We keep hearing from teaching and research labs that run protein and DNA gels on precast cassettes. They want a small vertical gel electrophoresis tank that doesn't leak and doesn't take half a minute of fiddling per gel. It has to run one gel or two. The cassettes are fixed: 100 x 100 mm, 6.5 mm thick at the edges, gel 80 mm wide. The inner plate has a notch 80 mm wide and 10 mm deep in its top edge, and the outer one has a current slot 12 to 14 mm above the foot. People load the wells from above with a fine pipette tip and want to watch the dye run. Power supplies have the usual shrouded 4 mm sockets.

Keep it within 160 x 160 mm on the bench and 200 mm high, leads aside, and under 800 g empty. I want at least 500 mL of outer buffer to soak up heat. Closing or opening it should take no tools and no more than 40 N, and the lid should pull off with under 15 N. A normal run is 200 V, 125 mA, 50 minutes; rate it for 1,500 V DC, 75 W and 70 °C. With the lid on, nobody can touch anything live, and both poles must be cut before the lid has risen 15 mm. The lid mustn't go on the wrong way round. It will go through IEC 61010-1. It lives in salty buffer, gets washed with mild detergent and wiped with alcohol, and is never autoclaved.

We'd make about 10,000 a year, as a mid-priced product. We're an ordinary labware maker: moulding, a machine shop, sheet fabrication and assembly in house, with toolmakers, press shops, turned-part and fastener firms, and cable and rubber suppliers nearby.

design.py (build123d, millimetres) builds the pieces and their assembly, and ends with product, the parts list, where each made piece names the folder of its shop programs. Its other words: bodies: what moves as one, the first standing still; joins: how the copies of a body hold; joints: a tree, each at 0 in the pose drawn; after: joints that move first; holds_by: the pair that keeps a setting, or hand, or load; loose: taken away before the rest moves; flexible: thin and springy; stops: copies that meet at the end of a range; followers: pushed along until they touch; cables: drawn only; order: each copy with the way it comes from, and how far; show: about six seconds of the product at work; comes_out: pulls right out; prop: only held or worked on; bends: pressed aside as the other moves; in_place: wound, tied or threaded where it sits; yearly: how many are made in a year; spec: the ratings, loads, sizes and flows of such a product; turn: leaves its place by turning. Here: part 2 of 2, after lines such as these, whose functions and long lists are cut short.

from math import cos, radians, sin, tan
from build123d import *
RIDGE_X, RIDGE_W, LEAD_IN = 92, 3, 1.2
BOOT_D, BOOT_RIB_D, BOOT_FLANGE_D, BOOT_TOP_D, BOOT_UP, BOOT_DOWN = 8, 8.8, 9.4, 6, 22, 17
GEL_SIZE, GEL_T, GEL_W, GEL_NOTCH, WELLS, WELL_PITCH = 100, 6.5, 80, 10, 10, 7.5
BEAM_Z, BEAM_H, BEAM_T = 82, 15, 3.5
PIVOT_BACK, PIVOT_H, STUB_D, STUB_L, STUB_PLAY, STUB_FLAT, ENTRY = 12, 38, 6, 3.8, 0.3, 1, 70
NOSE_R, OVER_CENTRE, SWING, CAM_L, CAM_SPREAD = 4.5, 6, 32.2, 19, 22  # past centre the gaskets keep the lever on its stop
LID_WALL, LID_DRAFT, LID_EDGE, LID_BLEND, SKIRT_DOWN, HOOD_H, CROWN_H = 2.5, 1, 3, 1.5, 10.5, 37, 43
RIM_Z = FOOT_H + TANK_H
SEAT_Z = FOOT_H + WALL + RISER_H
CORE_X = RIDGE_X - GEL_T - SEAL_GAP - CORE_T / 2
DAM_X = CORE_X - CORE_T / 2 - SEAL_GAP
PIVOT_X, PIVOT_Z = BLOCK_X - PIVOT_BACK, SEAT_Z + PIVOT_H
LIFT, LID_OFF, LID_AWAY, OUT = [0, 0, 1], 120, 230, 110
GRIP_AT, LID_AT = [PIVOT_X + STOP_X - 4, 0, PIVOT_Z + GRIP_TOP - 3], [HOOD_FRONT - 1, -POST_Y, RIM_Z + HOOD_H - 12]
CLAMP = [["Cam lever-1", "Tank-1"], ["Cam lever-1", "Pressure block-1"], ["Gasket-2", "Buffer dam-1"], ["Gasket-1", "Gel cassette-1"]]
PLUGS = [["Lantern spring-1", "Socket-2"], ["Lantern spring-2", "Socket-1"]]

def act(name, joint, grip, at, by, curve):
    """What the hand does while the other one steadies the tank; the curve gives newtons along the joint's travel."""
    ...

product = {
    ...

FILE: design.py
    "order": [
        {"put": ["Tank-1"]},
        {"put": [f"Foot-{k}" for k in (1, 2, 3, 4)], "from": [0, 0, -1], "travel": 10},
        *[{"put": [copy], "from": LIFT, "travel": 15} for copy in ("Insert-1", "Contact plate-1", "Flat washer-1", "Washer-1", "Banana post-1")],
        {"put": ["Lantern spring-1"], "from": LIFT, "travel": 20},
        {"group": "core", "steps": [
            {"put": ["Core-1"]},
            {"put": ["Insert-2"], "from": LIFT, "travel": 30},
            {"put": ["Banana post-3"], "from": [0, 0, -1], "travel": 135},
            {"put": ["Flat washer-2", "Flat washer-3"], "from": LIFT, "travel": 30},
            {"put": ["Cathode wire-1", "Anode wire-1"], "in_place": "threaded"},
            {"put": ["Cathode sleeve-1", "Anode sleeve-1"], "in_place": "threaded"},  # slid on as each wire is laid
            {"put": ["Flat washer-4", "Flat washer-5"], "from": LIFT, "travel": 30},
            {"put": ["Washer-2", "Washer-3"], "from": LIFT, "travel": 30},
            {"put": ["Banana post-2", "Nut-1"], "from": LIFT, "travel": 30},
            {"put": ["Lantern spring-2"], "from": LIFT, "travel": 20},
            {"put": ["Lantern spring-3"], "from": [0, 0, -1], "travel": 120},
            {"put": ["Gasket-1"], "from": [1, 0, 0], "travel": 15},
            {"put": ["Gasket-2"], "from": [-1, 0, 0], "travel": 15}]},
        {"put": ["@core"], "from": LIFT, "travel": 140},
        {"put": ["Gel cassette-1", "Buffer dam-1"], "from": LIFT, "travel": 150},
        {"group": "wedge", "steps": [
            {"put": ["Pressure block-1"]},
            {"put": ["Cam lever-1"], "turn": {"at": [PIVOT_X, 0, PIVOT_Z], "axis": [0, 1, 0], "angle": -ENTRY}, "from": [-1, 0, 0], "travel": 60}]},
        {"put": ["@wedge"], "from": LIFT, "travel": 150},  # it goes in with the lever open and is then locked
        # each boot is moulded on round its socket and lead, not pushed on
        {"group": "red lead", "steps": [{"put": ["Socket-1"]}, {"put": ["Red boot-1"], "from": LIFT, "travel": 40}]},
        {"group": "black lead", "steps": [{"put": ["Socket-2"]}, {"put": ["Black boot-1"], "from": LIFT, "travel": 40}]},
        {"group": "lid", "steps": [{"put": ["Lid-1"]}, {"put": ["@red lead"], "from": LIFT, "travel": 30}, {"put": ["@black lead"], "from": LIFT, "travel": 30}]},
        {"put": ["@lid"], "from": LIFT, "travel": 60},
        {"put": ["Red supply plug-1", "Black supply plug-1"], "from": LIFT, "travel": 20},
    ],
    "show": [
        {"move": {"lid": LID_OFF}, "seconds": 1},
        {"move": {"lever": -SWING}, "seconds": 0.8},
        {"move": {"cassette": 70}, "seconds": 1},
        {"move": {"cassette": 0}, "seconds": 1},
        {"move": {"lever": 0}, "seconds": 1},
        {"move": {"lid": 0}, "seconds": 1.2},
    ],
    "spec": {
        "size": [None, None, RIM_Z + HOOD_H + BOOT_UP], "grams": 630, "volts": 1500, "watts": 75, "range_c": [4, 70],
        "mates": [["Banana post-2", "4 mm plug"], ["Socket-1", "4 mm socket"]],
        "wetted": ["Tank-1", "Core-1", "Gasket-1", "Gasket-2", "Buffer dam-1", "Pressure block-1", "Cam lever-1",
                   "Cathode wire-1", "Anode wire-1", "Cathode sleeve-1", "Anode sleeve-1"],
        "meets": ["water", "ethanol"],
        "loads": [{"joint": "lever", "newtons": 40}, {"in": "Tank-1", "bar": 0.01}],
        "acts": [
            act("lower the core", "core", "Core-1", [CORE_X, 0, SEAT_Z + BEAM_Z], [["Lantern spring-3", "Contact plate-1"]],
                [[OUT, -0.8], [4, -0.8], [1.5, 0.5], [0, 0.4]]),
            act("insert the wedge", "wedge.slide", "Cam lever-1", GRIP_AT, [], [[OUT, -0.8], [0, -0.8]]),
            act("insert the cassette", "cassette", "Gel cassette-1", [RIDGE_X - 1, 0, SEAT_Z + GEL_SIZE - 4], [], [[OUT, -0.5], [0, -0.5]]),
            act("insert the dam", "dam", "Buffer dam-1", [DAM_X - 1, 0, SEAT_Z + GEL_SIZE], [], [[OUT, -0.4], [0, -0.4]]),
            act("lock the lever", "lever", "Cam lever-1", GRIP_AT, CLAMP,
                [[-SWING, 0.1], [-25, 0.1], [-21, 13], [-18, 20], [-12.5, 25], [-OVER_CENTRE, 20], [0, 10]]),
            act("press the lid on", "lid", "Lid-1", LID_AT, PLUGS, [[LID_OFF, -1.2], [6, -1.2], [3.5, 7], [2.5, 6], [0, 6]]),
            act("pull the lid off", "lid", "Lid-1", LID_AT, PLUGS, [[0, 8], [2.5, 8], [6, 1.2], [LID_OFF, 1.2]]),
            act("unlock the lever", "lever", "Cam lever-1", GRIP_AT, CLAMP,
                [[0, 25], [-OVER_CENTRE, 20], [-15, 5], [-21, -0.5], [-SWING, -0.1]]),
            act("lift the cassette out", "cassette", "Gel cassette-1", [RIDGE_X - 1, 0, SEAT_Z + GEL_SIZE - 4], [], [[0, 0.6], [OUT, 0.5]]),
        ],
    },
}
